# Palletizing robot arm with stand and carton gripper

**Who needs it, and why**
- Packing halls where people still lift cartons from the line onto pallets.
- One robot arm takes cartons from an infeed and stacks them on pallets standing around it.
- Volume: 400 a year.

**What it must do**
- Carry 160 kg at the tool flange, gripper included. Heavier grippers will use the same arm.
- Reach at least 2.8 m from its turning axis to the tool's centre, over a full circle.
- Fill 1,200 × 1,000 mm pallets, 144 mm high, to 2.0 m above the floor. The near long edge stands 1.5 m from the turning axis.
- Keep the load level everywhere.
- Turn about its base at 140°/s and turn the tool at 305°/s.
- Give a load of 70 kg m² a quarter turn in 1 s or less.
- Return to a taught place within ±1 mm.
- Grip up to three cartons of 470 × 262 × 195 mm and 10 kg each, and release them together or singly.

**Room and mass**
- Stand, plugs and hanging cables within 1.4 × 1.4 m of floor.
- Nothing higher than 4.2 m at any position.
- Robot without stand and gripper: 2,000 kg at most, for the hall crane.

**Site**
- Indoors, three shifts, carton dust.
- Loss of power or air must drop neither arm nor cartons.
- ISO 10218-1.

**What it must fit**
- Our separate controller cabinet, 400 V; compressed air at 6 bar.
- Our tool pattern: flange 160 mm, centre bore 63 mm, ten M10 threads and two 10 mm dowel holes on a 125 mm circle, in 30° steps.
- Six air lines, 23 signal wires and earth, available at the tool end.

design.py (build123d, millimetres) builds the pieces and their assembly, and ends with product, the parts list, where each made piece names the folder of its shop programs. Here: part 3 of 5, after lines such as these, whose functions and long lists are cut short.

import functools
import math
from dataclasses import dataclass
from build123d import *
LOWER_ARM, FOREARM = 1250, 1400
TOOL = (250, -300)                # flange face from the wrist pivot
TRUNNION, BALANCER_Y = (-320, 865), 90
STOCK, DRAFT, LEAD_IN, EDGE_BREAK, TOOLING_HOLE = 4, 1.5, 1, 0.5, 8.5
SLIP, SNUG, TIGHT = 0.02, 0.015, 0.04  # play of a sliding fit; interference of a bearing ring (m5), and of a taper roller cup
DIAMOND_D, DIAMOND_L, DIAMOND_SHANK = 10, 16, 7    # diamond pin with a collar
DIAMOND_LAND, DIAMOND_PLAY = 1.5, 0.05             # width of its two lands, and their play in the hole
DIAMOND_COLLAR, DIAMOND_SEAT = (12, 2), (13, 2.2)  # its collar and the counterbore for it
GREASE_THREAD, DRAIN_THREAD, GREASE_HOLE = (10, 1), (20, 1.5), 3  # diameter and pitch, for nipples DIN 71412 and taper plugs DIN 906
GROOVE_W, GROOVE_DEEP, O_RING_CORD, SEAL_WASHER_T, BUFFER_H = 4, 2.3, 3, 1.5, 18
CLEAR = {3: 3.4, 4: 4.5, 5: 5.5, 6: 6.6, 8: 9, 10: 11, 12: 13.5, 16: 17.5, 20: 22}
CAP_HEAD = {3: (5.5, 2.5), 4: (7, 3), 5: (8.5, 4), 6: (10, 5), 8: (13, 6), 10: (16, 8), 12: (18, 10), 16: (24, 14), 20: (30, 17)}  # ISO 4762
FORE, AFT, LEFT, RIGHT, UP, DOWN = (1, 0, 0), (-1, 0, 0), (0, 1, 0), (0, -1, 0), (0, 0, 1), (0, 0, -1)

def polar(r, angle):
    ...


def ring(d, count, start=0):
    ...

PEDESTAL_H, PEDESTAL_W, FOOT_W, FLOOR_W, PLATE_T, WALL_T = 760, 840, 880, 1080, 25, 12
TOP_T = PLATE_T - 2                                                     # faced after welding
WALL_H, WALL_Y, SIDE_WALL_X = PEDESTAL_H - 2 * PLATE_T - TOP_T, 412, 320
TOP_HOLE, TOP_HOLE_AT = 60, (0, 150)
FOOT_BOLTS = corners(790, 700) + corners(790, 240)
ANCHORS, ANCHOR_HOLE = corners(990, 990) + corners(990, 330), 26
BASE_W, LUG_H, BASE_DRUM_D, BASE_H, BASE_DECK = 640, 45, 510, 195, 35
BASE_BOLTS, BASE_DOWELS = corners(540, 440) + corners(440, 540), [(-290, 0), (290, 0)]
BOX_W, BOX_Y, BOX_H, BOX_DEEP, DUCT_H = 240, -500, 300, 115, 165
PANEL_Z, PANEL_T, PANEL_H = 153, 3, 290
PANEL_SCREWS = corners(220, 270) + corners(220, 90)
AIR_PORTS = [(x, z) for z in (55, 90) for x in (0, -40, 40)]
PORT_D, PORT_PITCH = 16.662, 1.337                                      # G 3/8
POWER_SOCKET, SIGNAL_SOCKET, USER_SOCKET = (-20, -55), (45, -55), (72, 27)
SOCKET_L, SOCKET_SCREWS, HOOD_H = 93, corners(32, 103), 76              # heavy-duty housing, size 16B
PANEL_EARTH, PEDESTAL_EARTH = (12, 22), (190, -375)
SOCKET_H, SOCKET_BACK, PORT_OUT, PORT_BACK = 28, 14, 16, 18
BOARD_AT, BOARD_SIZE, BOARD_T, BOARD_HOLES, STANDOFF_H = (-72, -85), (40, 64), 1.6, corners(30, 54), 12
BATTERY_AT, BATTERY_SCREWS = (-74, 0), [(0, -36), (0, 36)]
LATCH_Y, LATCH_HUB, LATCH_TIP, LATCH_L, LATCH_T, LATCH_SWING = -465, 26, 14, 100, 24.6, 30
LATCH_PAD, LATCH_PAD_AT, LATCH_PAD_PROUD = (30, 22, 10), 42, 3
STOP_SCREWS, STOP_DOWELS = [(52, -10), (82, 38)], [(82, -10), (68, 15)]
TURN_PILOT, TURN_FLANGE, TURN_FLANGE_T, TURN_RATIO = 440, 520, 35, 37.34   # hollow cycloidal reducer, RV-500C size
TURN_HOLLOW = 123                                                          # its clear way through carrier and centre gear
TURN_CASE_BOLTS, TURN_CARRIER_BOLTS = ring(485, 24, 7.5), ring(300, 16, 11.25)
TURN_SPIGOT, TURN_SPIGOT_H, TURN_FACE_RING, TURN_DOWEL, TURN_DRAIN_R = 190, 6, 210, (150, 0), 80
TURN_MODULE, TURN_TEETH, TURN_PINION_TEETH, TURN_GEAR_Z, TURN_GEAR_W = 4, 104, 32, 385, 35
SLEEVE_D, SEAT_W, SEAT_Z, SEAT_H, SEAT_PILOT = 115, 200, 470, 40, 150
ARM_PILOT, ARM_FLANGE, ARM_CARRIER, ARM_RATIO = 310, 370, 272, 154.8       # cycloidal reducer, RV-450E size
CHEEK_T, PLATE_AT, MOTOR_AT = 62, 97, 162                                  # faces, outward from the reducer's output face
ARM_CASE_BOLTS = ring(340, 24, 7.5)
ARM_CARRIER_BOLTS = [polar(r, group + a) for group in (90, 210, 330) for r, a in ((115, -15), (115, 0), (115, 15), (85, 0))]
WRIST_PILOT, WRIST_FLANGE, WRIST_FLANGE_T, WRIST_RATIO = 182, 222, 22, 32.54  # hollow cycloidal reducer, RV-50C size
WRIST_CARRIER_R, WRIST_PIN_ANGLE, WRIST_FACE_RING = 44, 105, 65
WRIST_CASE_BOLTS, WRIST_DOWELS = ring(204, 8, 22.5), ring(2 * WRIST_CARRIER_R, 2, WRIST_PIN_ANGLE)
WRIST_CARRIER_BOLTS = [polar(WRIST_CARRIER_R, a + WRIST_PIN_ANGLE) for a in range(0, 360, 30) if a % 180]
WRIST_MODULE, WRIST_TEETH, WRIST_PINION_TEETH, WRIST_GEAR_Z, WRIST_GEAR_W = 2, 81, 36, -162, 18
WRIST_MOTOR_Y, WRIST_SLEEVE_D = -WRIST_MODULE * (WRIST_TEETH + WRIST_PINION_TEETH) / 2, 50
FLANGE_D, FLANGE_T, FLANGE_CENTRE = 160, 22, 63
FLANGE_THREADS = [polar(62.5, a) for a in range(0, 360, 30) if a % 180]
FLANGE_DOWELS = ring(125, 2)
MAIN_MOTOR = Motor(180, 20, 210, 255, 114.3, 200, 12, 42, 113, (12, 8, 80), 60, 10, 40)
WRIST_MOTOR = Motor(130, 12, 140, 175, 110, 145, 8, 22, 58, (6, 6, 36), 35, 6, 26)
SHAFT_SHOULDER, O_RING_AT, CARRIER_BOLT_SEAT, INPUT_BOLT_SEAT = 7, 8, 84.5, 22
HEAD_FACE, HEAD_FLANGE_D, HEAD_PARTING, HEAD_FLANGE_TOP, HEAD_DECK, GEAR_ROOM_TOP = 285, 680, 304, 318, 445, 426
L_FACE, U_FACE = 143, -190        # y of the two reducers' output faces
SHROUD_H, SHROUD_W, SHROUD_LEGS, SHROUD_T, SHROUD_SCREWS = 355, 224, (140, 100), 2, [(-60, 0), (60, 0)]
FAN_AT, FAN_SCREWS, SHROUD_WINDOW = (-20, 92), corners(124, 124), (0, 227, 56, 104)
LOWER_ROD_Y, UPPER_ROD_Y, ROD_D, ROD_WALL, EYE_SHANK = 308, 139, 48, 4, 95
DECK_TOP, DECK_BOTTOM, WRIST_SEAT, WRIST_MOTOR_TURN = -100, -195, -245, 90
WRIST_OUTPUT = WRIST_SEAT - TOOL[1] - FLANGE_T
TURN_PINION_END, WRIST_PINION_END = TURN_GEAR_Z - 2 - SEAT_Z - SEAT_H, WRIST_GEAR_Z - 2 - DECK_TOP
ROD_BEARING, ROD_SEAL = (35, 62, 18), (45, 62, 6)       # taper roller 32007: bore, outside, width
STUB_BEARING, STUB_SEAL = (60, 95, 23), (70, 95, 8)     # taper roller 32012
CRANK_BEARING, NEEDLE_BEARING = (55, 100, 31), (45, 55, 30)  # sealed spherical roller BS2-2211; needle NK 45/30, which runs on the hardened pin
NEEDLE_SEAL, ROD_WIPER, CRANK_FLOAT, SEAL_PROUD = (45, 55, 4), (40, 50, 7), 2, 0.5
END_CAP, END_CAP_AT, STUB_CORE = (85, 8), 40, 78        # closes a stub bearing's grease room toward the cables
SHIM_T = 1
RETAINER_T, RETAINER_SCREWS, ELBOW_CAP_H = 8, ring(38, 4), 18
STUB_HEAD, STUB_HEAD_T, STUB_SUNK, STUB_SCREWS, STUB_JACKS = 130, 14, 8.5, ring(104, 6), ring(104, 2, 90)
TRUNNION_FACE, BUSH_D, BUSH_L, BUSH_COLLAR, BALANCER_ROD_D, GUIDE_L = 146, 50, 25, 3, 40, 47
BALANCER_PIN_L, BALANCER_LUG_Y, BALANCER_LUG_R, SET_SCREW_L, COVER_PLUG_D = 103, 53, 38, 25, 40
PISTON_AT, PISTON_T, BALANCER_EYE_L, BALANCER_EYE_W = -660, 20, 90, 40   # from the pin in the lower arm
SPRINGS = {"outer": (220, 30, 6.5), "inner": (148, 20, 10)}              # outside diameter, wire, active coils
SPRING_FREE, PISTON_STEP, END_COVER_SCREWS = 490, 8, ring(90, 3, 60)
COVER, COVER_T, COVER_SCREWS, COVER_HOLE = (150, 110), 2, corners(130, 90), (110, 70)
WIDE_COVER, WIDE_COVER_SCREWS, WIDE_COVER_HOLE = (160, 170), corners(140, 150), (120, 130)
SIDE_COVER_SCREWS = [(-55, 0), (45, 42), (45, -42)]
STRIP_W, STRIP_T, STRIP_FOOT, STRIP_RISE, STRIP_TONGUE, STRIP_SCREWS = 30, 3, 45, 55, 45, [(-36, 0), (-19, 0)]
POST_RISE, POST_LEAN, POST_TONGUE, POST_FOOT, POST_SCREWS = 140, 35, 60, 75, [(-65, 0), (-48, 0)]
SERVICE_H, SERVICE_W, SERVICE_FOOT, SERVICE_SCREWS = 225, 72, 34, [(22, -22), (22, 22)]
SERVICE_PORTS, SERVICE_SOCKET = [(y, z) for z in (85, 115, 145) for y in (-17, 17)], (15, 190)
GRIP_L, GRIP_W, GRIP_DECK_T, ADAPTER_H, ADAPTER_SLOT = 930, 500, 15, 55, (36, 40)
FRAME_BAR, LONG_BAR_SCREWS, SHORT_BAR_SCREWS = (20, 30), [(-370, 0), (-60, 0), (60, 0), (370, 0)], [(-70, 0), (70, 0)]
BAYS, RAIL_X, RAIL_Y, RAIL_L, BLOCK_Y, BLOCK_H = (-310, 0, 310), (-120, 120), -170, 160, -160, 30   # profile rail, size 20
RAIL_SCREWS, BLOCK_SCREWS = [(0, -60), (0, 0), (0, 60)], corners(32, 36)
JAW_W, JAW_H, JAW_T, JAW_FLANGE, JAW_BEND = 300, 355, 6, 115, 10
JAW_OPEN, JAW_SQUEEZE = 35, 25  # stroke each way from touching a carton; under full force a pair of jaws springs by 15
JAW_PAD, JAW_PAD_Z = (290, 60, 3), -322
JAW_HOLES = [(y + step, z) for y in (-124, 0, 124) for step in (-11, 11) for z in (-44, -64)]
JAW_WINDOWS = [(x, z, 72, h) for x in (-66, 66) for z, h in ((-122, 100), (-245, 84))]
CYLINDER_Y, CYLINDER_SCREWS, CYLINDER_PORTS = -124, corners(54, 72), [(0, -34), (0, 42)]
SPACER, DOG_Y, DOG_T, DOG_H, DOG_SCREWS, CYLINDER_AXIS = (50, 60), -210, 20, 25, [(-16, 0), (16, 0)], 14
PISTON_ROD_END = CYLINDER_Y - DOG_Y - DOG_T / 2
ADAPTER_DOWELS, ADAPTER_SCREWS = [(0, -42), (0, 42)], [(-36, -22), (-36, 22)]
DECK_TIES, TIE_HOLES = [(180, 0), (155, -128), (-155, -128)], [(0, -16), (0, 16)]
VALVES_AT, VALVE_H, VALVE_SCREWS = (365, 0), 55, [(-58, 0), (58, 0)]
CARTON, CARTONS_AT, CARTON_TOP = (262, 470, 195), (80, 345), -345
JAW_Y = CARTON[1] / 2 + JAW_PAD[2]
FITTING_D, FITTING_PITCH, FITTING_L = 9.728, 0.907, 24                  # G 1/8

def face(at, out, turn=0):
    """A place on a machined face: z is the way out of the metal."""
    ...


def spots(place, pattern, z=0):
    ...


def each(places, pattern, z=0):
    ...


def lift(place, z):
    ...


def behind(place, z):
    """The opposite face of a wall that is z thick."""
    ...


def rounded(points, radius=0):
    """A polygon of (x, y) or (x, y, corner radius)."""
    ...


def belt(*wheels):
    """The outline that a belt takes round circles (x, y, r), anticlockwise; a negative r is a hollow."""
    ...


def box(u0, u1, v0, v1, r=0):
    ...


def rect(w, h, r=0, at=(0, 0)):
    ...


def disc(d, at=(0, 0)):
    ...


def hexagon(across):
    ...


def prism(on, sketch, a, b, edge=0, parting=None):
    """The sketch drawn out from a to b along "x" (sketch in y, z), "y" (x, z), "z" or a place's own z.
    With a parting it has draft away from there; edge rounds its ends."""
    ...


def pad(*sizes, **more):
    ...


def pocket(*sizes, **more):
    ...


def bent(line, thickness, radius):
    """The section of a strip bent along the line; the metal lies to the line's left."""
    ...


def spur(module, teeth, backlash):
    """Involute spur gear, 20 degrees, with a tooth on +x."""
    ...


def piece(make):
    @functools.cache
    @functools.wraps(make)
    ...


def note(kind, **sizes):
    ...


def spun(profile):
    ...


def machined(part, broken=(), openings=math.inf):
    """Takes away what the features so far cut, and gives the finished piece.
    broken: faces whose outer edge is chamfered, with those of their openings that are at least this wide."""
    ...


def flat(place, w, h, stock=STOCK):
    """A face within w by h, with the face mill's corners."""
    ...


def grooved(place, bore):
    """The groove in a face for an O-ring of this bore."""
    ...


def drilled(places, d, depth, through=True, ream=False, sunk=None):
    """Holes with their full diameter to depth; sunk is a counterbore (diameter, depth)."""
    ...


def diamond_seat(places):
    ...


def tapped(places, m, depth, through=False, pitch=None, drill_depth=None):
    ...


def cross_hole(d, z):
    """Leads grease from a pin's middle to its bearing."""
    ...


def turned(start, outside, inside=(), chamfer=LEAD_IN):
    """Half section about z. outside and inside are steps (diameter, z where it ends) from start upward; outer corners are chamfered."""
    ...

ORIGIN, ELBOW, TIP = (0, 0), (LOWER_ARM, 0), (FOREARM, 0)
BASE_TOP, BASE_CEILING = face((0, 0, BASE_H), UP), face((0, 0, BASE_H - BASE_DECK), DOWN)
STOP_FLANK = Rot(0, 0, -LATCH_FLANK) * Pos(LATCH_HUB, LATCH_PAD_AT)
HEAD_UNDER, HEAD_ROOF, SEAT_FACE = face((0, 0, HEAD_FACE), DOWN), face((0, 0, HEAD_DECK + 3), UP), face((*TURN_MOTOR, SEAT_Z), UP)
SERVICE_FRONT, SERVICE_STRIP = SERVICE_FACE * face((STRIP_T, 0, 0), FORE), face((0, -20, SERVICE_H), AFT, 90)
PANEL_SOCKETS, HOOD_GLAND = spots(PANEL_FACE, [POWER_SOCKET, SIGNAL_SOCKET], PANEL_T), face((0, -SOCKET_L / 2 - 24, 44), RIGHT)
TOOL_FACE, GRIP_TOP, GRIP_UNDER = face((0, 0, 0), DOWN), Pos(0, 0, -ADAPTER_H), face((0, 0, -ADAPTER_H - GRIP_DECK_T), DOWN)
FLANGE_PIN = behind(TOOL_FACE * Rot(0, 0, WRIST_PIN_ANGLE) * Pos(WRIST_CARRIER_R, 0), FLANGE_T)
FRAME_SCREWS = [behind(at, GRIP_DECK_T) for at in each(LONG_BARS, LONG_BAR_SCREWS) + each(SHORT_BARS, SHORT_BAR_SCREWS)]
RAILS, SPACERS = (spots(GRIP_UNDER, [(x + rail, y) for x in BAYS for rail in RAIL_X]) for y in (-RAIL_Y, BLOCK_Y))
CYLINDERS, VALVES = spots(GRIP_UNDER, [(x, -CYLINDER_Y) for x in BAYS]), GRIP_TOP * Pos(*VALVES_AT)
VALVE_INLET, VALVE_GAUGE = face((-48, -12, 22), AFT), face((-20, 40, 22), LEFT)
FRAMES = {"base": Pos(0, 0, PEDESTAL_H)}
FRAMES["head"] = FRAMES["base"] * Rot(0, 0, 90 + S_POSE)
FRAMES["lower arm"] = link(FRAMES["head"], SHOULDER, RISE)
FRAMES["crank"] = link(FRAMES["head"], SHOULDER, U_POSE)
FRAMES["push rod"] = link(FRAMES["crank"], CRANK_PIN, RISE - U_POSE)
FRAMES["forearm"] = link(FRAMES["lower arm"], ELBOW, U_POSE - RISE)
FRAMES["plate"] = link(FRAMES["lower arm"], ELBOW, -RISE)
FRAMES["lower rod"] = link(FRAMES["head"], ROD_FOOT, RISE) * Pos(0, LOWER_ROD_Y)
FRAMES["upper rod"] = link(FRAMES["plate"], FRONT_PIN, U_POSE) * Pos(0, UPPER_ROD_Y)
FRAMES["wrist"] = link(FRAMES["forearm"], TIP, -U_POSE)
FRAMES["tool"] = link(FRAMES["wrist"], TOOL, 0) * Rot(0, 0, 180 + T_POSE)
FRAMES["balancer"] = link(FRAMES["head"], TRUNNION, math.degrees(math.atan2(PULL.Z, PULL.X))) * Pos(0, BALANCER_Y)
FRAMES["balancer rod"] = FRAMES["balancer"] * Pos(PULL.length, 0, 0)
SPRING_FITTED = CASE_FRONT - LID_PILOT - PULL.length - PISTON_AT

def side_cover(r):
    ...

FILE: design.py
@piece
def make_balancer_pin():
    """The needles' inner raceway. It slides in (g6) from between the lower arm's legs, and is drawn by its nipple's thread.
    A set screw with thread lock holds it by its dimple, with the grease hole on the unloaded side."""
    d, middle = NEEDLE_BEARING[0], BALANCER_Y - L_FACE
    dimple = SET_SCREW_L - (BALANCER_LUG_R - d / 2) - 0.4
    with BuildPart() as p:
        revolve(turned(-BALANCER_PIN_L, [(d - SLIP, -1)]), Axis.Z)
        tapped([face((0, 0, -BALANCER_PIN_L), DOWN)], GREASE_THREAD[0], 18, pitch=GREASE_THREAD[1], drill_depth=BALANCER_PIN_L + middle + 4)
        cross_hole(d, middle)
        drilled([face((0, d / 2, BALANCER_LUG_Y - L_FACE), LEFT)], 10.2, dimple, through=False)
        return machined(p)


@piece
def make_spring_piston():
    (outer, wire_o, _), (inner, wire_i, _) = SPRINGS.values()
    with BuildPart() as p:
        revolve(turned(-PISTON_T, [(outer + 5, 0), (outer - 2 * wire_o - 1, PISTON_STEP), (inner - 2 * wire_i - 1, 2 * PISTON_STEP)],
                       [(CLEAR[20], 0), (BALANCER_ROD_D + 0.05, 2 * PISTON_STEP)]), Axis.Z)
    return p.part


@piece
def make_turn_sleeve():
    length = HEAD_ROOF.position.Z + 2 - BASE_CEILING.position.Z
    with BuildPart() as p:
        revolve(turned(0, [(SLEEVE_D + 0.08, BASE_DECK + TURN_SPIGOT_H), (SLEEVE_D - 0.1, length)], [(SLEEVE_D - 12, length)]), Axis.Z)
    return p.part


@piece
def make_wrist_sleeve():
    top = DECK_TOP + 2 - TOOL[1]
    with BuildPart() as p:
        revolve(turned(6, [(WRIST_SLEEVE_D + 0.06, FLANGE_T + 4), (WRIST_SLEEVE_D - 0.06, top)], [(WRIST_SLEEVE_D - 8, top)]), Axis.Z)
    return p.part


@piece
def make_tool_flange():
    with BuildPart() as p:
        revolve(turned(0, [(FLANGE_D, FLANGE_T), (60 - SLIP, FLANGE_T + 4)], [(FLANGE_CENTRE, 6), (WRIST_SLEEVE_D, FLANGE_T + 4)]), Axis.Z)
        tapped(spots(TOOL_FACE, FLANGE_THREADS), 10, FLANGE_T, through=True)
        drilled(spots(TOOL_FACE, FLANGE_DOWELS), 10, 9, through=False, ream=True)
        drilled(spots(TOOL_FACE, WRIST_CARRIER_BOLTS), CLEAR[10], FLANGE_T, sunk=(18, 11))
        diamond_seat([FLANGE_PIN])
        grooved(Pos(0, 0, FLANGE_T), WRIST_FACE_RING)
        return machined(p)


def pinion(motor, module, teeth, low, width):
    """Keyed on the motor's shaft, against its shoulder."""
    key_w, key_h, _ = motor.key
    revolve(turned(low, [(module * (teeth + 2), low + width), (motor.hub - SLIP, -SHAFT_SHOULDER)], [(motor.shaft, -SHAFT_SHOULDER)], 0.5), Axis.Z)
    add(prism("z", spur(module, teeth, 0.05 * module), low - 1, 0), mode=Mode.INTERSECT)
    keyway = motor.shaft / 2 + 0.4 * key_h + 0.2
    pocket("z", box(0, keyway, -key_w / 2, key_w / 2), low - 1, 0)
    note("teeth", module=module, teeth=teeth, low=low, high=low + width, backlash=0.05 * module, key=key_w, keyway=keyway)


@piece
def make_turn_pinion():
    with BuildPart() as p:
        pinion(MAIN_MOTOR, TURN_MODULE, TURN_PINION_TEETH, TURN_PINION_END, TURN_GEAR_W + 4)
    return p.part


@piece
def make_wrist_pinion():
    with BuildPart() as p:
        pinion(WRIST_MOTOR, WRIST_MODULE, WRIST_PINION_TEETH, WRIST_PINION_END, WRIST_GEAR_W + 4)
    return p.part


@piece
def make_gripper_adapter():
    under = face((0, 0, -ADAPTER_H), DOWN)
    dowel, diamond = (face((*at, -ADAPTER_H), DOWN) for at in ADAPTER_DOWELS)
    with BuildPart() as p:
        revolve(turned(-ADAPTER_H, [(FLANGE_D - 4, 0), (FLANGE_CENTRE - 0.03, 5)], [(50, 5)]), Axis.Z)
        drilled(spots(TOOL_FACE * Rot(180, 0, 0), FLANGE_THREADS), CLEAR[10], ADAPTER_H)
        diamond_seat([Pos(*FLANGE_DOWELS[1]), diamond])
        drilled([dowel], 10, 17, through=False, ream=True)
        tapped(spots(under, ADAPTER_SCREWS), 8, 18)
        pocket(under, box(0, FLANGE_D, -ADAPTER_SLOT[0] / 2, ADAPTER_SLOT[0] / 2), -ADAPTER_SLOT[1], 1)  # way out for hose and cable
        note("slot", place=under, width=ADAPTER_SLOT[0], length=FLANGE_D / 2, depth=ADAPTER_SLOT[1])
        return machined(p)


# ================================================================ sawn pieces and springs
def rod_tube(centres):
    with BuildPart() as p:
        with BuildSketch(Plane.YZ.offset(EYE_SHANK)):
            Circle(ROD_D / 2)
            Circle(ROD_D / 2 - ROD_WALL, mode=Mode.SUBTRACT)
        extrude(amount=centres - 2 * EYE_SHANK)
        drilled([face((EYE_SHANK + 60, 0, -ROD_D / 2), DOWN)], 3, ROD_WALL)  # vents the tube while it is welded
        return machined(p)


@piece
def make_lower_rod_tube():
    return rod_tube(LOWER_ARM)


@piece
def make_upper_rod_tube():
    return rod_tube(FOREARM)


@piece
def make_balancer_rod():
    with BuildPart() as p:
        pad("x", disc(BALANCER_ROD_D), PISTON_AT, -BALANCER_EYE_L)
        tapped([face((PISTON_AT, 0, 0), AFT), face((-BALANCER_EYE_L, 0, 0), FORE)], 20, 40)
        return machined(p)


def spring(which, length):
    outside, wire, _ = SPRINGS[which]
    with BuildPart() as p:
        with BuildSketch():
            Circle(outside / 2)
            Circle(outside / 2 - wire, mode=Mode.SUBTRACT)
        extrude(amount=length)
    return p.part


@piece
def make_outer_spring():
    return spring("outer", SPRING_FITTED)


@piece
def make_inner_spring():
    return spring("inner", SPRING_FITTED - PISTON_STEP)


def frame_bar(length, screws):
    with BuildPart() as p:
        pad("x", box(-FRAME_BAR[0] / 2, FRAME_BAR[0] / 2, 0, FRAME_BAR[1]), -length / 2, length / 2)
        tapped(spots(TOOL_FACE, screws), 8, 18)
        return machined(p)


@piece
def make_long_frame_bar():
    return frame_bar(GRIP_L, LONG_BAR_SCREWS)


@piece
def make_short_frame_bar():
    return frame_bar(GRIP_W - 2 * FRAME_BAR[0] - 1, SHORT_BAR_SCREWS)


@piece
def make_jaw_spacer():
    with BuildPart() as p:
        pad("z", rect(*SPACER), 0, BLOCK_H)
        drilled(spots(Pos(), BLOCK_SCREWS, BLOCK_H), CLEAR[5], BLOCK_H)
        return machined(p)


@piece
def make_jaw_dog():
    """Joins a piston rod to its jaw; z = 0 lies on the jaw."""
    with BuildPart() as p:
        pad("z", rect(SPACER[0], DOG_T), 0, DOG_H)
        tapped(spots(TOOL_FACE, DOG_SCREWS), 6, 14)
        drilled([face((0, -DOG_T / 2, BLOCK_H - CYLINDER_AXIS), RIGHT)], CLEAR[8], DOG_T)
        return machined(p)


# ================================================================ plate and sheet
def plate(size, thickness, radius, holes=(), windows=()):
    """A flat plate about the origin. holes: (diameter, points); windows: (x, y, width, height, corner radius)."""
    with BuildSketch() as blank:
        add(rect(*size, radius))
        for d, points in holes:
            with Locations(*points):
                Circle(d / 2, mode=Mode.SUBTRACT)
        for x, y, w, h, r in windows:
            add(rect(w, h, r, (x, y)), mode=Mode.SUBTRACT)
    note("blank", outline=blank.sketch.face(), thickness=thickness)
    return blank.sketch


def both_faces(thickness):
    return [face((0, 0, 0), DOWN), face((0, 0, thickness), UP)]


@piece
def make_floor_plate():
    with BuildPart() as p:
        extrude(plate((FLOOR_W, FLOOR_W), PLATE_T, 20, [(ANCHOR_HOLE, ANCHORS)]), PLATE_T)
        tapped(spots(Pos(), FOOT_BOLTS, PLATE_T), 20, PLATE_T, through=True)
        return machined(p, broken=both_faces(PLATE_T))


@piece
def make_pedestal_foot():
    with BuildPart() as p:
        extrude(plate((FOOT_W, FOOT_W), PLATE_T, 15, [(500, [ORIGIN])]), PLATE_T)
        drilled(spots(Pos(), FOOT_BOLTS, PLATE_T), CLEAR[20], PLATE_T)
        return machined(p, broken=both_faces(PLATE_T), openings=FOOT_W / 2)


@piece
def make_pedestal_top():
    with BuildPart() as p:
        extrude(plate((PEDESTAL_W, PEDESTAL_W), PLATE_T, 10, [(TOP_HOLE, [TOP_HOLE_AT])]), PLATE_T)
        for y in (-PEDESTAL_W / 4, PEDESTAL_W / 4):
            flat(Pos(0, y, TOP_T), PEDESTAL_W + 60, PEDESTAL_W / 2 + 40, PLATE_T - TOP_T)
        tapped(spots(Pos(), BASE_BOLTS, PLATE_T), 20, PLATE_T, through=True)
        drilled(spots(Pos(), BASE_DOWELS, TOP_T), 20, TOP_T, ream=True)
        tapped(spots(Pos(), [PEDESTAL_EARTH], TOP_T), 6, 12)
        return machined(p, broken=both_faces(TOP_T))


@piece
def make_pedestal_wall():
    with BuildPart() as p:
        extrude(plate((PEDESTAL_W - 4, WALL_H), WALL_T, 0), WALL_T)
        chamfer(p.edges().filter_by(Axis.Y), EDGE_BREAK)  # the upright edges; the others lie in the welds
    return p.part


@piece
def make_pedestal_web():
    with BuildPart() as p:
        extrude(plate((2 * (WALL_Y - WALL_T), WALL_H), WALL_T, 0), WALL_T)
    return p.part


@piece
def make_stop_latch():
    outline = belt((0, 0, LATCH_HUB), (0, LATCH_L, LATCH_TIP))
    note("blank", outline=outline, thickness=PLATE_T)
    with BuildPart() as p:
        extrude(outline, PLATE_T)
        flat(Pos(0, LATCH_L / 2, LATCH_T), 90, 2 * LATCH_L + 20, PLATE_T - LATCH_T)
        drilled([Pos(0, 0, LATCH_T)], 20, LATCH_T, ream=True)
        return machined(p)


@piece
def make_stop_block():
    """Backs the latch right behind the head's dog: first on its pad, then on steel."""
    half, floor, proud = LATCH_PAD[0] / 2 + 4, LATCH_PAD[2], LATCH_PAD_PROUD
    flank_line = [(proud, 34), (proud, half), (floor, half), (floor, -half), (proud, -half), (proud, -LATCH_PAD_AT)]
    outline = rounded([(28, -30), (104, -30), (104, 59), *(tuple((STOP_FLANK * Pos(*at)).position)[:2] for at in flank_line)], 2)
    note("blank", outline=outline, thickness=PLATE_T)
    with BuildPart() as p:
        extrude(outline, PLATE_T)
        drilled(spots(Pos(), STOP_SCREWS, PLATE_T), CLEAR[16], PLATE_T)
        drilled(spots(Pos(), STOP_DOWELS, PLATE_T), 12, PLATE_T, ream=True)
        return machined(p)


@piece
def make_latch_pad():
    with BuildPart() as p:
        extrude(plate(LATCH_PAD[:2], LATCH_PAD[2], 2), LATCH_PAD[2])
    return p.part


@piece
def make_jaw_pad():
    """Rubber on card holds 2 x 0.6 x 380 N; a 10 kg carton swung at full reach and speed asks 213 N."""
    with BuildPart() as p:
        extrude(plate(JAW_PAD[:2], JAW_PAD[2], 5), JAW_PAD[2])
    return p.part


def shim(d, holes):
    with BuildPart() as p:
        with BuildSketch() as blank:
            Circle(d / 2)
            for hole, points in holes:
                with Locations(*points):
                    Circle(hole / 2, mode=Mode.SUBTRACT)
        extrude(amount=SHIM_T)
    note("blank", outline=blank.sketch.face(), thickness=SHIM_T)
    return p.part


@piece
def make_stub_shim():
    return shim(STUB_HEAD, [(STUB_SEAL[0] + 1, [ORIGIN]), (CLEAR[8], STUB_SCREWS)])


@piece
def make_plate_shim():
    return shim(STUB_BEARING[0] - 1, [(12, [ORIGIN]), (CLEAR[8], RETAINER_SCREWS)])


@piece
def make_pin_shim():
    return shim(ROD_BEARING[0] - 0.6, [(CLEAR[12], [ORIGIN])])


def shifted(at, pattern):
    return [(at[0] + x, at[1] + y) for x, y in pattern]


@piece
def make_connector_plate():
    holes = [(CLEAR[6], PANEL_SCREWS), (17, AIR_PORTS), (20.5, [USER_SOCKET])]
    with BuildPart() as p:
        extrude(plate((BOX_W, PANEL_H), PANEL_T, 5, holes, [(*at, 36, SOCKET_L - 7, 3) for at in (POWER_SOCKET, SIGNAL_SOCKET)]), PANEL_T)
        tapped(spots(Pos(), shifted(POWER_SOCKET, SOCKET_SCREWS) + shifted(SIGNAL_SOCKET, SOCKET_SCREWS), PANEL_T), 4, PANEL_T, through=True)
        tapped(spots(Pos(), [PANEL_EARTH], PANEL_T), 6, PANEL_T, through=True)
        drilled(spots(Pos(), shifted(BOARD_AT, BOARD_HOLES) + shifted(BATTERY_AT, BATTERY_SCREWS), PANEL_T), CLEAR[3], PANEL_T)
        return machined(p)


@piece
def make_access_cover():
    with BuildPart() as p:
        extrude(plate(COVER, COVER_T, 10, [(CLEAR[6], COVER_SCREWS)]), COVER_T)
    return p.part


@piece
def make_wide_cover():
    with BuildPart() as p:
        extrude(plate(WIDE_COVER, COVER_T, 10, [(CLEAR[6], WIDE_COVER_SCREWS)]), COVER_T)
    return p.part


def shaped_cover(outline, screws):
    with BuildPart() as p:
        with BuildSketch() as blank:
            add(outline)
            with Locations(*screws):
                Circle(CLEAR[6] / 2, mode=Mode.SUBTRACT)
        extrude(amount=COVER_T)
    note("blank", outline=blank.sketch.face(), thickness=COVER_T)
    return p.part


@piece
def make_elbow_cover():
    return shaped_cover(side_cover(15), SIDE_COVER_SCREWS)


@piece
def make_balancer_cover():
    return shaped_cover(belt(*((x, y, 14) for x, y in END_COVER_SCREWS)) - disc(COVER_PLUG_D), END_COVER_SCREWS)


def strip(line, thickness, radius, y0, y1):
    """Sheet bent along a line in x and z."""
    pad("y", bent(line, thickness, radius), y0, y1)
    note("strip", line=line, thickness=thickness, radius=radius, y0=y0, y1=y1)


def cut_out(place, sketches, thickness):
    """Holes that the laser cuts in a leg of a bent strip; the leg lies on the place."""
    add([prism(place, sketch, -0.5, thickness + 0.5) for sketch in sketches], mode=Mode.SUBTRACT)
    note("cut out", faces=[place * sketch for sketch in sketches])


STRIP_LINE = [(-STRIP_FOOT, 0), (0, 0), (0, STRIP_RISE), (STRIP_TONGUE, STRIP_RISE)]


@piece
def make_cable_strip():
    with BuildPart() as p:
        strip(STRIP_LINE, STRIP_T, STRIP_T, -STRIP_W / 2, STRIP_W / 2)
        cut_out(Pos(), [disc(CLEAR[6], at) for at in STRIP_SCREWS], STRIP_T)
    return p.part


@piece
def make_cable_post():
    x, z = polar(POST_TONGUE, 90 + POST_LEAN)
    with BuildPart() as p:
        strip([(-POST_FOOT, 0), (0, 0), (0, POST_RISE), (x, POST_RISE + z)], STRIP_T, STRIP_T, -20, 20)
        cut_out(Pos(), [disc(CLEAR[6], at) for at in POST_SCREWS], STRIP_T)
    return p.part


@piece
def make_service_plate():
    """Ends the six air lines and the user wires at the wrist."""
    with BuildPart() as p:
        strip([(0, SERVICE_H), (0, 0), (SERVICE_FOOT, 0)], STRIP_T, STRIP_T, -SERVICE_W / 2, SERVICE_W / 2)
        cut_out(Pos(), [disc(CLEAR[6], at) for at in SERVICE_SCREWS], STRIP_T)
        cut_out(face((0, 0, 0), FORE), [disc(17, at) for at in SERVICE_PORTS] + [disc(20.5, SERVICE_SOCKET)], STRIP_T)
        tapped(spots(SERVICE_STRIP, STRIP_SCREWS), 6, STRIP_T, through=True)
        return machined(p)


@piece
def make_motor_shroud():
    half, (x, y, w, h) = SHROUD_W / 2, SHROUD_WINDOW
    with BuildPart() as p:
        strip([(-half, -SHROUD_LEGS[0]), (-half, 0), (half, 0), (half, -SHROUD_LEGS[1])], SHROUD_T, 3, -15, SHROUD_H - 15)
        cut_out(Pos(), [disc(138, FAN_AT), rect(w, h, 10, (x, y)), *(disc(CLEAR[4], at) for at in shifted(FAN_AT, FAN_SCREWS)),
                        *(disc(CLEAR[6], at) for at in SHROUD_SCREWS)], SHROUD_T)
    return p.part


@piece
def make_jaw():
    """x points to the cartons, from the face that carries the pad; z = 0 is the top of the flange."""
    blocks = [(JAW_Y + BLOCK_Y + y, x + rail) for rail in RAIL_X for x, y in BLOCK_SCREWS]
    with BuildPart() as p:
        strip([(0, -JAW_H), (0, -JAW_T), (JAW_FLANGE, -JAW_T)], JAW_T, JAW_BEND, -JAW_W / 2, JAW_W / 2)
        cut_out(Pos(0, 0, -JAW_T), [disc(CLEAR[5], at) for at in blocks] + [disc(CLEAR[6], (JAW_Y + DOG_Y, x)) for x, _ in DOG_SCREWS], JAW_T)
        cut_out(face((-JAW_T, 0, 0), FORE), [rect(w, h, 8, (y, z)) for y, z, w, h in JAW_WINDOWS] + [disc(7, at) for at in JAW_HOLES], JAW_T)
    return p.part


@piece
def make_gripper_deck():
    def points(places):
        return [(at.position.X, at.position.Y) for at in places]
    holes = [(20, points(each(CYLINDERS, CYLINDER_PORTS))), (16, points(each(spots(Pos(), DECK_TIES), TIE_HOLES)))]
    windows = [(x, 160, 150, 90, 20) for x in BAYS] + [(BAYS[0], 10, 190, 110, 20)]
    with BuildPart() as p:
        extrude(plate((GRIP_L, GRIP_W), GRIP_DECK_T, 3, holes, windows), GRIP_DECK_T)
        for m, pattern in ((10, FLANGE_THREADS), (8, points(FRAME_SCREWS) + ADAPTER_SCREWS), (6, points(each(CYLINDERS, CYLINDER_SCREWS)))):
            drilled(spots(Pos(), pattern, GRIP_DECK_T), CLEAR[m], GRIP_DECK_T)
        drilled(spots(Pos(), ADAPTER_DOWELS, GRIP_DECK_T), 10, GRIP_DECK_T, ream=True)
        tapped(spots(Pos(), points(each(RAILS, RAIL_SCREWS) + each(SPACERS, BLOCK_SCREWS)), GRIP_DECK_T), 5, GRIP_DECK_T, through=True)
        tapped(spots(Pos(), points(spots(VALVES, VALVE_SCREWS)), GRIP_DECK_T), 6, GRIP_DECK_T, through=True)
        return machined(p, broken=both_faces(GRIP_DECK_T), openings=15)


@piece
def make_battery_board():
    with BuildPart() as p:
        extrude(plate(BOARD_SIZE, BOARD_T, 0, [(3.2, BOARD_HOLES)]), BOARD_T)
    return p.part


# ================================================================ bought parts, to their catalogue sizes (insides
def hexagon_socket(across, top, depth):
    pocket("z", hexagon(across), top - depth, top + 1)


def shank(m, length):
    return [(0, -length), (m / 2 - 0.6, -length), (m / 2, 0.6 - length), (m / 2, 0)]


@functools.cache
def make_screw(m, length):
    """ISO 4762."""
    head, key = CAP_HEAD[m]
    with BuildPart() as p:
        add(spun([*shank(m, length), (head / 2, 0), (head / 2, 0.9 * m), (0.44 * head, m), (0, m)]))
        hexagon_socket(key, m, 0.55 * m)
    return p.part


@functools.cache
def make_button_screw(m, length):
    """ISO 7380."""
    with BuildPart() as p:
        add(spun([*shank(m, length), (0.875 * m, 0), (0.875 * m, 0.08 * m), (0.7 * m, 0.36 * m), (0.4 * m, 0.55 * m), (0, 0.55 * m)]))
        hexagon_socket(round(0.62 * m), 0.55 * m, 0.35 * m)
    return p.part


@piece
def make_set_screw():
    """ISO 4026."""
    with BuildPart() as p:
        add(spun([*shank(10, SET_SCREW_L), (0, 0)]))
        hexagon_socket(5, 0, 5)
    return p.part


@functools.cache
def make_washer(bore, outside, thickness):
    with BuildPart() as p:
        pad("z", disc(outside), 0, thickness)
        pocket("z", disc(bore), 0, thickness)
    return p.part


@functools.cache
def make_thin_nut(d, across, height):
    with BuildPart() as p:
        pad("z", hexagon(across), 0, height)
        pocket("z", disc(d), 0, height)
    return p.part


@functools.cache
def make_dowel(d, length):
    with BuildPart() as p:
        Cylinder((d + SNUG) / 2, length, align=(Align.CENTER, Align.CENTER, Align.MIN))  # m6
        chamfer(p.edges().filter_by(GeomType.CIRCLE), 1)
    return p.part


@functools.cache
def make_diamond_pin():
    """Its round shank is pressed in up to the collar, with x toward the pilot or round dowel; the two pieces shut the collar in. The head bears on two lands only:
    it sets the angle, and lets the distance differ by d x play / (2 x land), 0.17 each way."""
    d, r, land = DIAMOND_D, (DIAMOND_D - DIAMOND_PLAY) / 2, DIAMOND_LAND / 2
    tip, head = math.sqrt(r ** 2 - land ** 2), DIAMOND_SHANK + DIAMOND_COLLAR[1]
    with BuildPart() as p:
        add(make_dowel(d, DIAMOND_L))
        pad("z", disc(DIAMOND_COLLAR[0]), DIAMOND_SHANK, head)
        pocket("z", disc(2 * d) - disc(2 * r), head, DIAMOND_L)
        for i in (-1, 1):
            pocket("z", rounded([(i * land, -tip), (i * 0.35 * d, 0), (i * land, tip), (i * d, d), (i * d, -d)]), head, DIAMOND_L)
    return p.part


@piece
def make_stud():
    with BuildPart() as p:
        pad("z", disc(20), -70, 0)
    return p.part

@piece
def make_anchor():
    """What stands above the floor of a bonded M20 anchor, with its washer and nut."""
    with BuildPart() as p:
        pad("z", disc(20), -PLATE_T, 34, 1)
        pad("z", disc(44), 0, 4)
        pad("z", hexagon(30), 4, 22)
    return p.part


@piece
def make_shoulder_screw():
    with BuildPart() as p:
        add(spun([*shank(16, 22), (9.97, 0), (9.97, PLATE_T), (15, PLATE_T), (15, PLATE_T + 14, 1.5), (0, PLATE_T + 14)]))
        hexagon_socket(10, PLATE_T + 14, 8)
    return p.part


@piece
def make_eye_bolt():
    with BuildPart() as p:
        add(spun([*shank(20, 30), (20, 0), (20, 6), (12, 14), (0, 14)]))
        with Locations(face((0, 0, 40), FORE)):
            Torus(28, 8)
    return p.part


@functools.cache
def make_plug(m, length):
    """DIN 906: seals in its taper thread."""
    with BuildPart() as p:
        add(spun([*shank(m, length), (0, 0)]))
        hexagon_socket(m / 2, 0, length / 2)
    return p.part


@piece
def make_grease_nipple():
    with BuildPart() as p:
        add(spun([*shank(GREASE_THREAD[0], 5.5), (5, 1), (3, 3), (2.2, 5.5), (3.4, 7.5, 1), (2, 9.5), (0, 9.5)]))
        pad("z", hexagon(11), 0, 3)
    return p.part


@functools.cache
def make_bush(length):
    bore, outside = BALANCER_ROD_D / 2 + 0.04, BUSH_D / 2 + 0.02
    with BuildPart() as p:
        add(spun([(bore, -length, 0.8), (outside, -length, 0.8), (outside, 0), (30, 0), (30, BUSH_COLLAR), (bore, BUSH_COLLAR, 1)]))
    return p.part


@piece
def make_end_cap():
    """z = 0 is its closed face."""
    r, w = END_CAP[0] / 2, END_CAP[1]
    with BuildPart() as p:
        add(spun([(0, 0), (r, 0, 1), (r, w), (r - 2, w), (r - 2, 1.5), (0, 1.5)]))
    return p.part


@piece
def make_cover_plug():
    r = COVER_PLUG_D / 2
    with BuildPart() as p:
        add(spun([(0, 1), (r - 2, 1), (r - 2, -8), (r - 0.8, -8), (r + 0.5, -COVER_T - 0.1), (r - 0.1, -COVER_T - 0.1), (r - 0.1, 0), (r + 6, 0), (r + 5, 4, 3), (0, 4)]))
    return p.part


@piece
def make_buffer():
    with BuildPart() as p:
        add(spun([*shank(10, 15), (20, 0), (20, 3), (17, BUFFER_H, 5), (0, BUFFER_H)]))
    return p.part


@functools.cache
def make_key(motor):
    """DIN 6885 A, where it lies in the motor's shaft."""
    w, h, length = motor.key
    with BuildPart() as p:
        pad("x", rect(w - SLIP, length, w / 2 - 0.1, (0, 8 + length / 2 - motor.shaft_length)), motor.shaft / 2 - 0.6 * h, motor.shaft / 2 + 0.4 * h)
    return p.part


@functools.cache
def make_cup(sizes):
    """Outer ring of a taper roller bearing; its thick face is at z = -width."""
    _, r, w = sizes[0], sizes[1] / 2, sizes[2]
    with BuildPart() as p:
        add(spun([(r - 7, -w), (r, -w, 1), (r, -3.5), (r - 2.5, -3.5)]))
    return p.part


@functools.cache
def make_cone(sizes):
    """Inner ring with rollers and cage."""
    b, r, w = sizes[0] / 2, sizes[1] / 2 - 0.04, sizes[2]
    with BuildPart() as p:
        add(spun([(b, -w, 1), (r - 7, -w), (r - 2.5, -3.5), (b + 7, -2), (b + 7, 0), (b, 0, 1.2)]))
    return p.part


def race(sizes, gap):
    middle, w = (sizes[0] + sizes[1]) / 4 + gap, sizes[2]
    rise = (sizes[1] - sizes[0]) / 8
    return [(middle, -w), (middle, -0.8 * w), (middle + rise, -0.65 * w), (middle + rise, -0.35 * w), (middle, -0.2 * w), (middle, 0)]


@functools.cache
def make_outer_ring(sizes):
    with BuildPart() as p:
        add(spun([(sizes[1] / 2, 0, 1), (sizes[1] / 2, -sizes[2], 1), *race(sizes, 0.02)]))
    return p.part


@functools.cache
def make_inner_ring(sizes):
    with BuildPart() as p:
        add(spun([(sizes[0] / 2, 0, 1), (sizes[0] / 2, -sizes[2], 1), *race(sizes, -0.02)]))
    return p.part


@functools.cache
def make_needle_ring(bore, outside, width):
    with BuildPart() as p:
        pad("y", disc(outside), -width / 2, width / 2, 0.5)
        pocket("y", disc(bore), -width, width)
    return p.part


@functools.cache
def make_lip_seal(sizes):
    b, r, w = sizes[0] / 2 - 0.1, sizes[1] / 2, sizes[2]
    lip = min(b + 3, r - 3)
    with BuildPart() as p:
        add(spun([(b + 0.8, 0), (r, 0), (r, -w, 0.5), (r - 2, -w), (r - 2, -2), (lip, -2), (lip, 1 - w), (b + 0.8, 1 - w), (b, 2 - w)]))
    return p.part


@functools.cache
def make_o_ring(pilot):
    with BuildPart() as p:
        Torus(pilot / 2 - 1, 1.5)
    return p.part


@functools.cache
def make_face_ring(bore):
    with BuildPart() as p:
        Torus((bore + O_RING_CORD) / 2, O_RING_CORD / 2)
    return p.part


def o_ring_groove(pilot, z):
    add(spun([(pilot / 2 - 2.5, z - 2.1), (pilot, z - 2.1), (pilot, z + 2.1), (pilot / 2 - 2.5, z + 2.1)]), mode=Mode.SUBTRACT)


def main_bearings(d, z0, z1, gap):
    """Where case and carrier of a cycloidal reducer meet: two angular-contact bearings with the pin ring between them."""
    r, h = d / 2 + gap, z1 - z0
    return [(r, z0), (r, z0 + 0.2 * h), (r - 0.1 * h, z0 + 0.3 * h), (r - 0.1 * h, z1 - 0.3 * h), (r, z1 - 0.2 * h), (r, z1)]


def through(pattern, d, z0, z1):
    add([prism("z", disc(d, at), z0, z1) for at in pattern], mode=Mode.SUBTRACT)


@piece
def make_turn_reducer_case():
    seat, pilot = HEAD_FACE - BASE_H, TURN_PILOT / 2 - SLIP
    with BuildPart() as p:
        add(spun([(212, 125), (212, seat + 20), (pilot, seat + 20, 1), (pilot, seat), (TURN_FLANGE / 2, seat), (TURN_FLANGE / 2, seat - TURN_FLANGE_T, 2),
                  (230, seat - TURN_FLANGE_T), (230, 6, 3), *main_bearings(380, 6, 125, 0.03)]))
        through(TURN_CASE_BOLTS, CLEAR[12], 0, seat)
        o_ring_groove(TURN_PILOT, seat + O_RING_AT)
    return p.part


@piece
def make_turn_reducer_carrier():
    with BuildPart() as p:
        add(spun([*main_bearings(170, 100, 125, 0.03)[::-1], (TURN_HOLLOW / 2, 100), (TURN_HOLLOW / 2, TURN_SPIGOT_H + 4), (TURN_SPIGOT / 2, TURN_SPIGOT_H + 4),
                  (TURN_SPIGOT / 2, 0), (189, 0), *main_bearings(380, 6, 125, 0)]))
        through([TURN_DOWEL], 10, 0, 17)
        through(TURN_CARRIER_BOLTS, 16, 0, 34)
    return p.part


@piece
def make_turn_centre_gear():
    low = TURN_GEAR_Z - BASE_H
    with BuildPart() as p:
        pad("z", spur(TURN_MODULE, TURN_TEETH, 0.2), low, low + TURN_GEAR_W)
        add(spun([(0, 100.5), (85, 100.5), *main_bearings(170, 100, 125, 0)[1:-1], (85, low), (0, low)]))
        pocket("z", disc(TURN_HOLLOW), 0, 300)
    return p.part


@piece
def make_arm_reducer_case():
    pilot = ARM_PILOT / 2 - SLIP
    with BuildPart() as p:
        add(spun([(ARM_CARRIER / 2 + 2, PLATE_AT + 15), (pilot, PLATE_AT + 15, 1), (pilot, PLATE_AT), (ARM_FLANGE / 2, PLATE_AT, 1), (ARM_FLANGE / 2, CHEEK_T, 1),
                  (pilot, CHEEK_T), (pilot, 6, 2), *main_bearings(ARM_CARRIER, 6, 104, 0.02)]))
        through(ARM_CASE_BOLTS, CLEAR[12], 0, PLATE_AT)
        o_ring_groove(ARM_PILOT, PLATE_AT + O_RING_AT)
    return p.part


@piece
def make_arm_reducer_carrier():
    with BuildPart() as p:
        add(spun([(31, 104), (31, 37), (20, 37), (20, 8), (0, 8), (0, 0), (ARM_CARRIER / 2 - SLIP, 0, 1), *main_bearings(ARM_CARRIER, 6, 104, -SLIP)[1:]]))
        through(ARM_CARRIER_BOLTS, CLEAR[16], 0, 104)
        through(ARM_CARRIER_BOLTS, 26, CARRIER_BOLT_SEAT, 104)
    return p.part


@piece
def make_arm_input_gear():
    top, bore, (key_w, key_h, _) = MOTOR_AT - SHAFT_SHOULDER, MAIN_MOTOR.shaft / 2, MAIN_MOTOR.key
    with BuildPart() as p:
        pad("z", spur(2.5, 13, 0.1), 10, 40)
        pad("z", disc(MAIN_MOTOR.hub), 40, top, 1)
        add(spun([(0, 0), (8.5, 0), (8.5, INPUT_BOLT_SEAT), (CLEAR[10] / 2, INPUT_BOLT_SEAT), (CLEAR[10] / 2, 46), (bore, 46), (bore, top - LEAD_IN), (bore + LEAD_IN, top), (0, top)]),
            mode=Mode.SUBTRACT)
        pocket("z", box(0, bore + 0.4 * key_h + 0.2, -key_w / 2, key_w / 2), 50, top)
    return p.part


@piece
def make_wrist_reducer_case():
    pilot = WRIST_PILOT / 2 - SLIP
    with BuildPart() as p:
        add(spun([(pilot, 30, 1), (pilot, WRIST_FLANGE_T), (WRIST_FLANGE / 2, WRIST_FLANGE_T, 1), (WRIST_FLANGE / 2, 0, 1), (pilot, 0), (pilot, -20, 1),
                  *main_bearings(156, -20, 30, 0.03)]))
        through(WRIST_CASE_BOLTS, CLEAR[10], 0, 30)
        o_ring_groove(WRIST_PILOT, -O_RING_AT)
    return p.part


@piece
def make_wrist_reducer_carrier():
    with BuildPart() as p:
        add(spun([(77, WRIST_OUTPUT), (30, WRIST_OUTPUT), (30, -6), *main_bearings(74, -20, -6, 0.03)[::-1], *main_bearings(156, -20, 30, 0)]))
        through(WRIST_CARRIER_BOLTS + WRIST_DOWELS, 10, WRIST_OUTPUT - 22, WRIST_OUTPUT)
    return p.part


@piece
def make_wrist_centre_gear():
    near = WRIST_SEAT - WRIST_GEAR_Z
    with BuildPart() as p:
        pad("z", spur(WRIST_MODULE, WRIST_TEETH, 0.1), near - WRIST_GEAR_W, near)
        add(spun([(0, near), (37, near), *main_bearings(74, -20, -6, 0)[1:-1], (37, -6.5), (0, -6.5)]))
        pocket("z", disc(57), -200, 0)
    return p.part


def motor_sockets(motor):
    """Mouths of the power and the encoder socket."""
    return face((0, -motor.square / 2 - 20, motor.body - 30), RIGHT), face((0, -0.36 * motor.square - 18, (motor.body + motor.length) / 2), RIGHT)


@functools.cache
def make_motor(motor):
    """Flange, frame with the stator, end shield and encoder cover."""
    half, cut = motor.square / 2 - 2, 0.1 * motor.square
    frame = [(half, -2 * cut), (half, 2 * cut), (2 * cut, half), (-2 * cut, half), (-half, 2 * cut), (-half, -2 * cut), (-2 * cut, -half), (2 * cut, -half)]
    with BuildPart() as p:
        pad("z", rect(motor.square, motor.square, cut), 0, motor.flange)
        pad("z", disc(motor.pilot - SLIP), -4, 0)
        pad("z", rounded(frame, 8), motor.flange, motor.body, 2)
        pad("z", disc(0.72 * motor.square), motor.body - 12, motor.length, 8)
        for socket, d in zip(motor_sockets(motor), (motor.socket, 20)):
            pad(socket, disc(d), -26, 0)
        through(ring(motor.circle, 4, 45), CLEAR[motor.screw], 0, motor.flange)
        journal, air_gap, room = motor.hub / 2 - 4.97, 0.25 * motor.square + 0.5, 0.3 * motor.square
        add(spun([(0, -5), (journal, -5), (journal, 24.9), (air_gap, 24.9), (air_gap, motor.body - 59.9), (journal, motor.body - 59.9), (journal, motor.body - 45),
                  (room, motor.body - 45), (room, motor.length - 6), (0, motor.length - 6)]), mode=Mode.SUBTRACT)
    return p.part


@functools.cache
def make_rotor(motor):
    journal, magnets, end = motor.hub / 2 - 5, 0.25 * motor.square, -motor.shaft_length
    with BuildPart() as p:
        add(spun([(0, end), (motor.shaft / 2 - SLIP / 2, end, 1), (motor.shaft / 2 - SLIP / 2, -SHAFT_SHOULDER), (journal, -SHAFT_SHOULDER), (journal, 25), (magnets, 25),
                  (magnets, motor.body - 60), (journal, motor.body - 60), (journal, motor.body - 4), (5, motor.body - 4), (5, motor.length - 12), (0, motor.length - 12)]))
        add(make_key(motor), mode=Mode.SUBTRACT)
        through([ORIGIN], motor.end_thread, end, end + 26)
    return p.part


@functools.cache
def make_brake(motor):
    with BuildPart() as p:
        pad("z", disc(0.6 * motor.square), motor.body - 45, motor.body - 2)
        pocket("z", disc(motor.hub - 9), 0, motor.body)
    return p.part


@functools.cache
def make_encoder(motor):
    with BuildPart() as p:
        pad("z", disc(0.45 * motor.square), motor.body - 2, motor.length - 10)
        pocket("z", disc(10.2), 0, motor.length)
    return p.part


@piece
def make_fan():
    with BuildPart() as p:
        pad("z", rect(150, 150, 22), 0, 46)
        pocket("z", disc(140), 0, 46)
        pad("z", disc(56), 4, 46)
        add([prism(Rot(0, 0, a), rect(146, 5), 42, 46) for a in (45, 135)])
        add([spun([(r, 44), (r + 1.6, 44), (r + 1.6, 45.6), (r, 45.6)]) for r in range(34, 70, 7)])
        add([prism(Rot(0, 0, a) * Pos(46, 0, 22) * Rot(35, 0, 0), rect(42, 40, 8), -1, 1) for a in range(0, 360, 72)])
        through(FAN_SCREWS, 4, 0, 12)
    return p.part


@piece
def make_panel_socket():
    """Heavy-duty bulkhead housing with its insert."""
    with BuildPart() as p:
        pad("z", rect(43, SOCKET_L + 20, 4), 0, 4)
        pad("z", rect(43, SOCKET_L, 6), 4, SOCKET_H)
        pad("z", rect(34, SOCKET_L - 9, 3), -SOCKET_BACK, SOCKET_H + 10)
        through(SOCKET_SCREWS, CLEAR[4], 0, 4)
    return p.part


@piece
def make_hood():
    with BuildPart() as p:
        pad("z", rect(43, SOCKET_L, 6), 0, HOOD_H, 3)
        pad(HOOD_GLAND, disc(48), -44, 0, 2)
        pad(HOOD_GLAND * Rot(0, 0, 30), hexagon(50), -20, -8)
        pocket("z", rect(34, SOCKET_L - 9, 3), 0, 10)
    return p.part


def bulkhead(m, across, out, back):
    pad("z", hexagon(across), 0, 7)
    pad("z", disc(across - 2), 7, out)
    pad("z", disc(m), -back, 0)


@piece
def make_air_port():
    with BuildPart() as p:
        bulkhead(PORT_D, 22, PORT_OUT, PORT_BACK)
        pocket("z", disc(8), -PORT_BACK, PORT_OUT)
    return p.part


@piece
def make_user_socket():
    with BuildPart() as p:
        bulkhead(20, 27, PORT_OUT, PORT_BACK)
    return p.part


@piece
def make_spacer_post():
    with BuildPart() as p:
        pad("z", hexagon(5.5), 0, STANDOFF_H)
        pocket("z", disc(3), 0, STANDOFF_H)
    return p.part


@piece
def make_battery():
    with BuildPart() as p:
        pad("z", rect(16, 84, 4), 0, 7)
        pad("z", rect(36, 56, 6), 0, 19, 3)
        through(BATTERY_SCREWS, 3, 0, 7)
    return p.part


def rail_section(gap):
    return rounded([(-10 - gap, -gap), (10 + gap, -gap), (10 + gap, 8), (7.5 + gap, 11), (10 + gap, 14), (10 + gap, 17.5 + gap),
                    (-10 - gap, 17.5 + gap), (-10 - gap, 14), (-7.5 - gap, 11), (-10 - gap, 8)])


@piece
def make_rail():
    with BuildPart() as p:
        pad("y", rail_section(0), -RAIL_L / 2, RAIL_L / 2)
        through(RAIL_SCREWS, 6, 0, 18)
        through(RAIL_SCREWS, 9.5, 9, 18)
    return p.part


@piece
def make_rail_block():
    with BuildPart() as p:
        pad("y", box(-22, 22, 4.6, BLOCK_H), -38, 38)
        pocket("y", rail_section(0.04), -40, 40)
        through(BLOCK_SCREWS, 5, BLOCK_H - 8, BLOCK_H)
    return p.part


CYLINDER_BORE = face((0, 0, CYLINDER_AXIS), LEFT)


@piece
def make_cylinder():
    """Flat cylinder with an oval piston; z = 0 lies on the deck, and the rod leaves toward +y."""
    with BuildPart() as p:
        pad("y", box(-34, 34, 0, 2 * CYLINDER_AXIS, 3), -50, 50)
        pocket(CYLINDER_BORE, rect(44.1, 20.1, 10), -10 - JAW_SQUEEZE, JAW_OPEN)
        pocket(CYLINDER_BORE, disc(14.06), 0, 51)
        through(CYLINDER_SCREWS, 6, 0, 12)
    return p.part


@piece
def make_piston_rod():
    with BuildPart() as p:
        pad(CYLINDER_BORE, rect(44, 20, 9.95), -10, 0)
        pad(CYLINDER_BORE, disc(14), 0, PISTON_ROD_END)
        pocket(CYLINDER_BORE, disc(8), PISTON_ROD_END - 14, PISTON_ROD_END)
    return p.part


@piece
def make_valve_block():
    with BuildPart() as p:
        pad("z", rect(132, 80, 4), 0, 8)
        pad("z", rect(96, 80, 3), 8, 36)
        add([prism("z", rect(24, 76, 3, (x, 0)), 36, VALVE_H) for x in (-30, 0, 30)])
        through(VALVE_SCREWS, CLEAR[6], 0, 8)
        for port in (VALVE_INLET, VALVE_GAUGE):
            pocket(port, disc(FITTING_D), -10, 0)
    return p.part


@functools.cache
def make_fitting(across):
    """The check valve and the pressure switch."""
    with BuildPart() as p:
        bulkhead(FITTING_D, across, FITTING_L, 7)
    return p.part


@piece
def make_carton():
    with BuildPart() as p:
        pad("z", rect(*CARTON[:2], 2), -CARTON[2], 0)
    return p.part


# ================================================================ where every copy goes, and in which order
COPIES, BODIES, JOINS, PLACE = {}, {"base": []}, [], {}


def fit(name, body, *places, frame=None):
    """Gives a piece copies on a body, at places in that body's frame (or another's), and returns their names."""
    names = []
    for at in places:
        COPIES.setdefault(name, []).append(FRAMES[frame or body] * at)
        names.append(f"{name}-{len(COPIES[name])}")
        PLACE[names[-1]] = COPIES[name][-1]
    BODIES.setdefault(body, []).extend(names)
    return names


def way(frame, *direction):
    return list(Vector(*direction).transform(Matrix(frame.wrapped.Transformation())) - frame.position)


def point(body, *at):
    return list((FRAMES[body] * Pos(*at)).position)


def put(names, travel, direction=None):
    """A step of the order; the copies come along their own z unless a direction is given."""
    return [{"put": list(names), "from": direction or way(PLACE[names[0]], *UP), "travel": travel}]


def put_by(names, frame, *moves):
    return [{"put": list(names), "path": [way(frame, *move) for move in moves]}]


def group(name, steps, travel, direction):
    return [{"group": name, "steps": steps}, *put(["@" + name], travel, direction)]


def join(these, those, how):
    JOINS.extend([a, b, how] for a in these for b in those)
    return these


def screws(body, m, length, places, frame=None, kind="Screw"):
    return put(fit(f"{kind} M{m}x{length}", body, *places, frame=frame), length + 5)


def taper_bearing(size, seal, seat, body, housing, shaft_body):
    """The cup is pressed into its seat on the bench; the cone lies in it until its shaft slides through."""
    cup = join(fit(f"{size} bearing cup", body, lift(seat, -seal[2])), housing, "press")
    return put(cup + fit(f"{size} bearing cone", shaft_body, lift(seat, -seal[2]), frame=body), 60)


def sealed(name, body, seat, housing):
    return put(join(fit(name, body, seat), housing, "press"), 40)


def purging(name, body, seat, housing, proud=SEAL_PROUD):
    """The seal of a room that has a nipple: its lip points outward, and lets air and old grease out."""
    return put(join(fit(name, body, behind(seat, SEALS[name][2] - proud)), housing, "press"), 40, way(FRAMES[body] * seat, *UP))


def nipple(body, place):
    return put(fit("Grease nipple", body, place), 15)


def motor_unit(size, body, place, rotor_body, turn):
    """A servo motor with its key; turn is the rotor's angle against the frame."""
    fixed = [fit(f"{size} {part}", body, place)[0] for part in ("motor", "brake", "encoder")]
    rotor, key = (fit(f"{size} {part}", rotor_body, place * Rot(0, 0, turn), frame=body) for part in ("rotor", "key"))
    return put(fixed + rotor, 50) + put(join(key, rotor, "press"), 30, way(PLACE[key[0]], *FORE))


def diamond_pin(body, place, seat):
    """Pressed in until its collar lies on the place."""
    return put(join(fit("Diamond pin 10x16", body, lift(place, -DIAMOND_SHANK)), seat, "press"), 40)


def tie_strip(body, place):
    return put(fit("Cable strip", body, place), 80) + screws(body, 6, 12, spots(place, STRIP_SCREWS, STRIP_T))


def pedestal_steps():
    floor = Pos(0, 0, -PEDESTAL_H)
    middle = 2 * PLATE_T + WALL_H / 2 - PEDESTAL_H
    steps = put(fit("Floor plate", "base", floor), 100) + put(fit("Anchor", "base", *spots(floor, ANCHORS, PLATE_T)), 60)
    foot, top = fit("Pedestal foot", "base", lift(floor, PLATE_T)), fit("Pedestal top", "base", Pos(0, 0, -TOP_T))
    webs = fit("Pedestal web", "base", face((SIDE_WALL_X, 0, middle), FORE), face((-SIDE_WALL_X, 0, middle), AFT))
    walls = fit("Pedestal wall", "base", face((0, WALL_Y - WALL_T, middle), LEFT), face((0, WALL_T - WALL_Y, middle), RIGHT))
    join(webs + walls, foot + top, "weld")  # MAG fillets
    join(webs, walls, "weld")
    steps += group("pedestal", put(foot, 50) + put(webs, 50, UP) + put(walls[:1], 50) + put(walls[1:], 50) + put(top, 50), 100, UP)
    for i in (-1, 1):
        bolts = fit("Screw M20x45", "base", *spots(floor, [at for at in FOOT_BOLTS if at[0] * i > 0], 2 * PLATE_T))
        steps += put_by(bolts, Pos(), (0, 0, 60), (250 * i, 0, 0))
    return steps + put(join(fit("Dowel 20x50", "base", *spots(Pos(), BASE_DOWELS, -TOP_T)), top, "press"), 60)
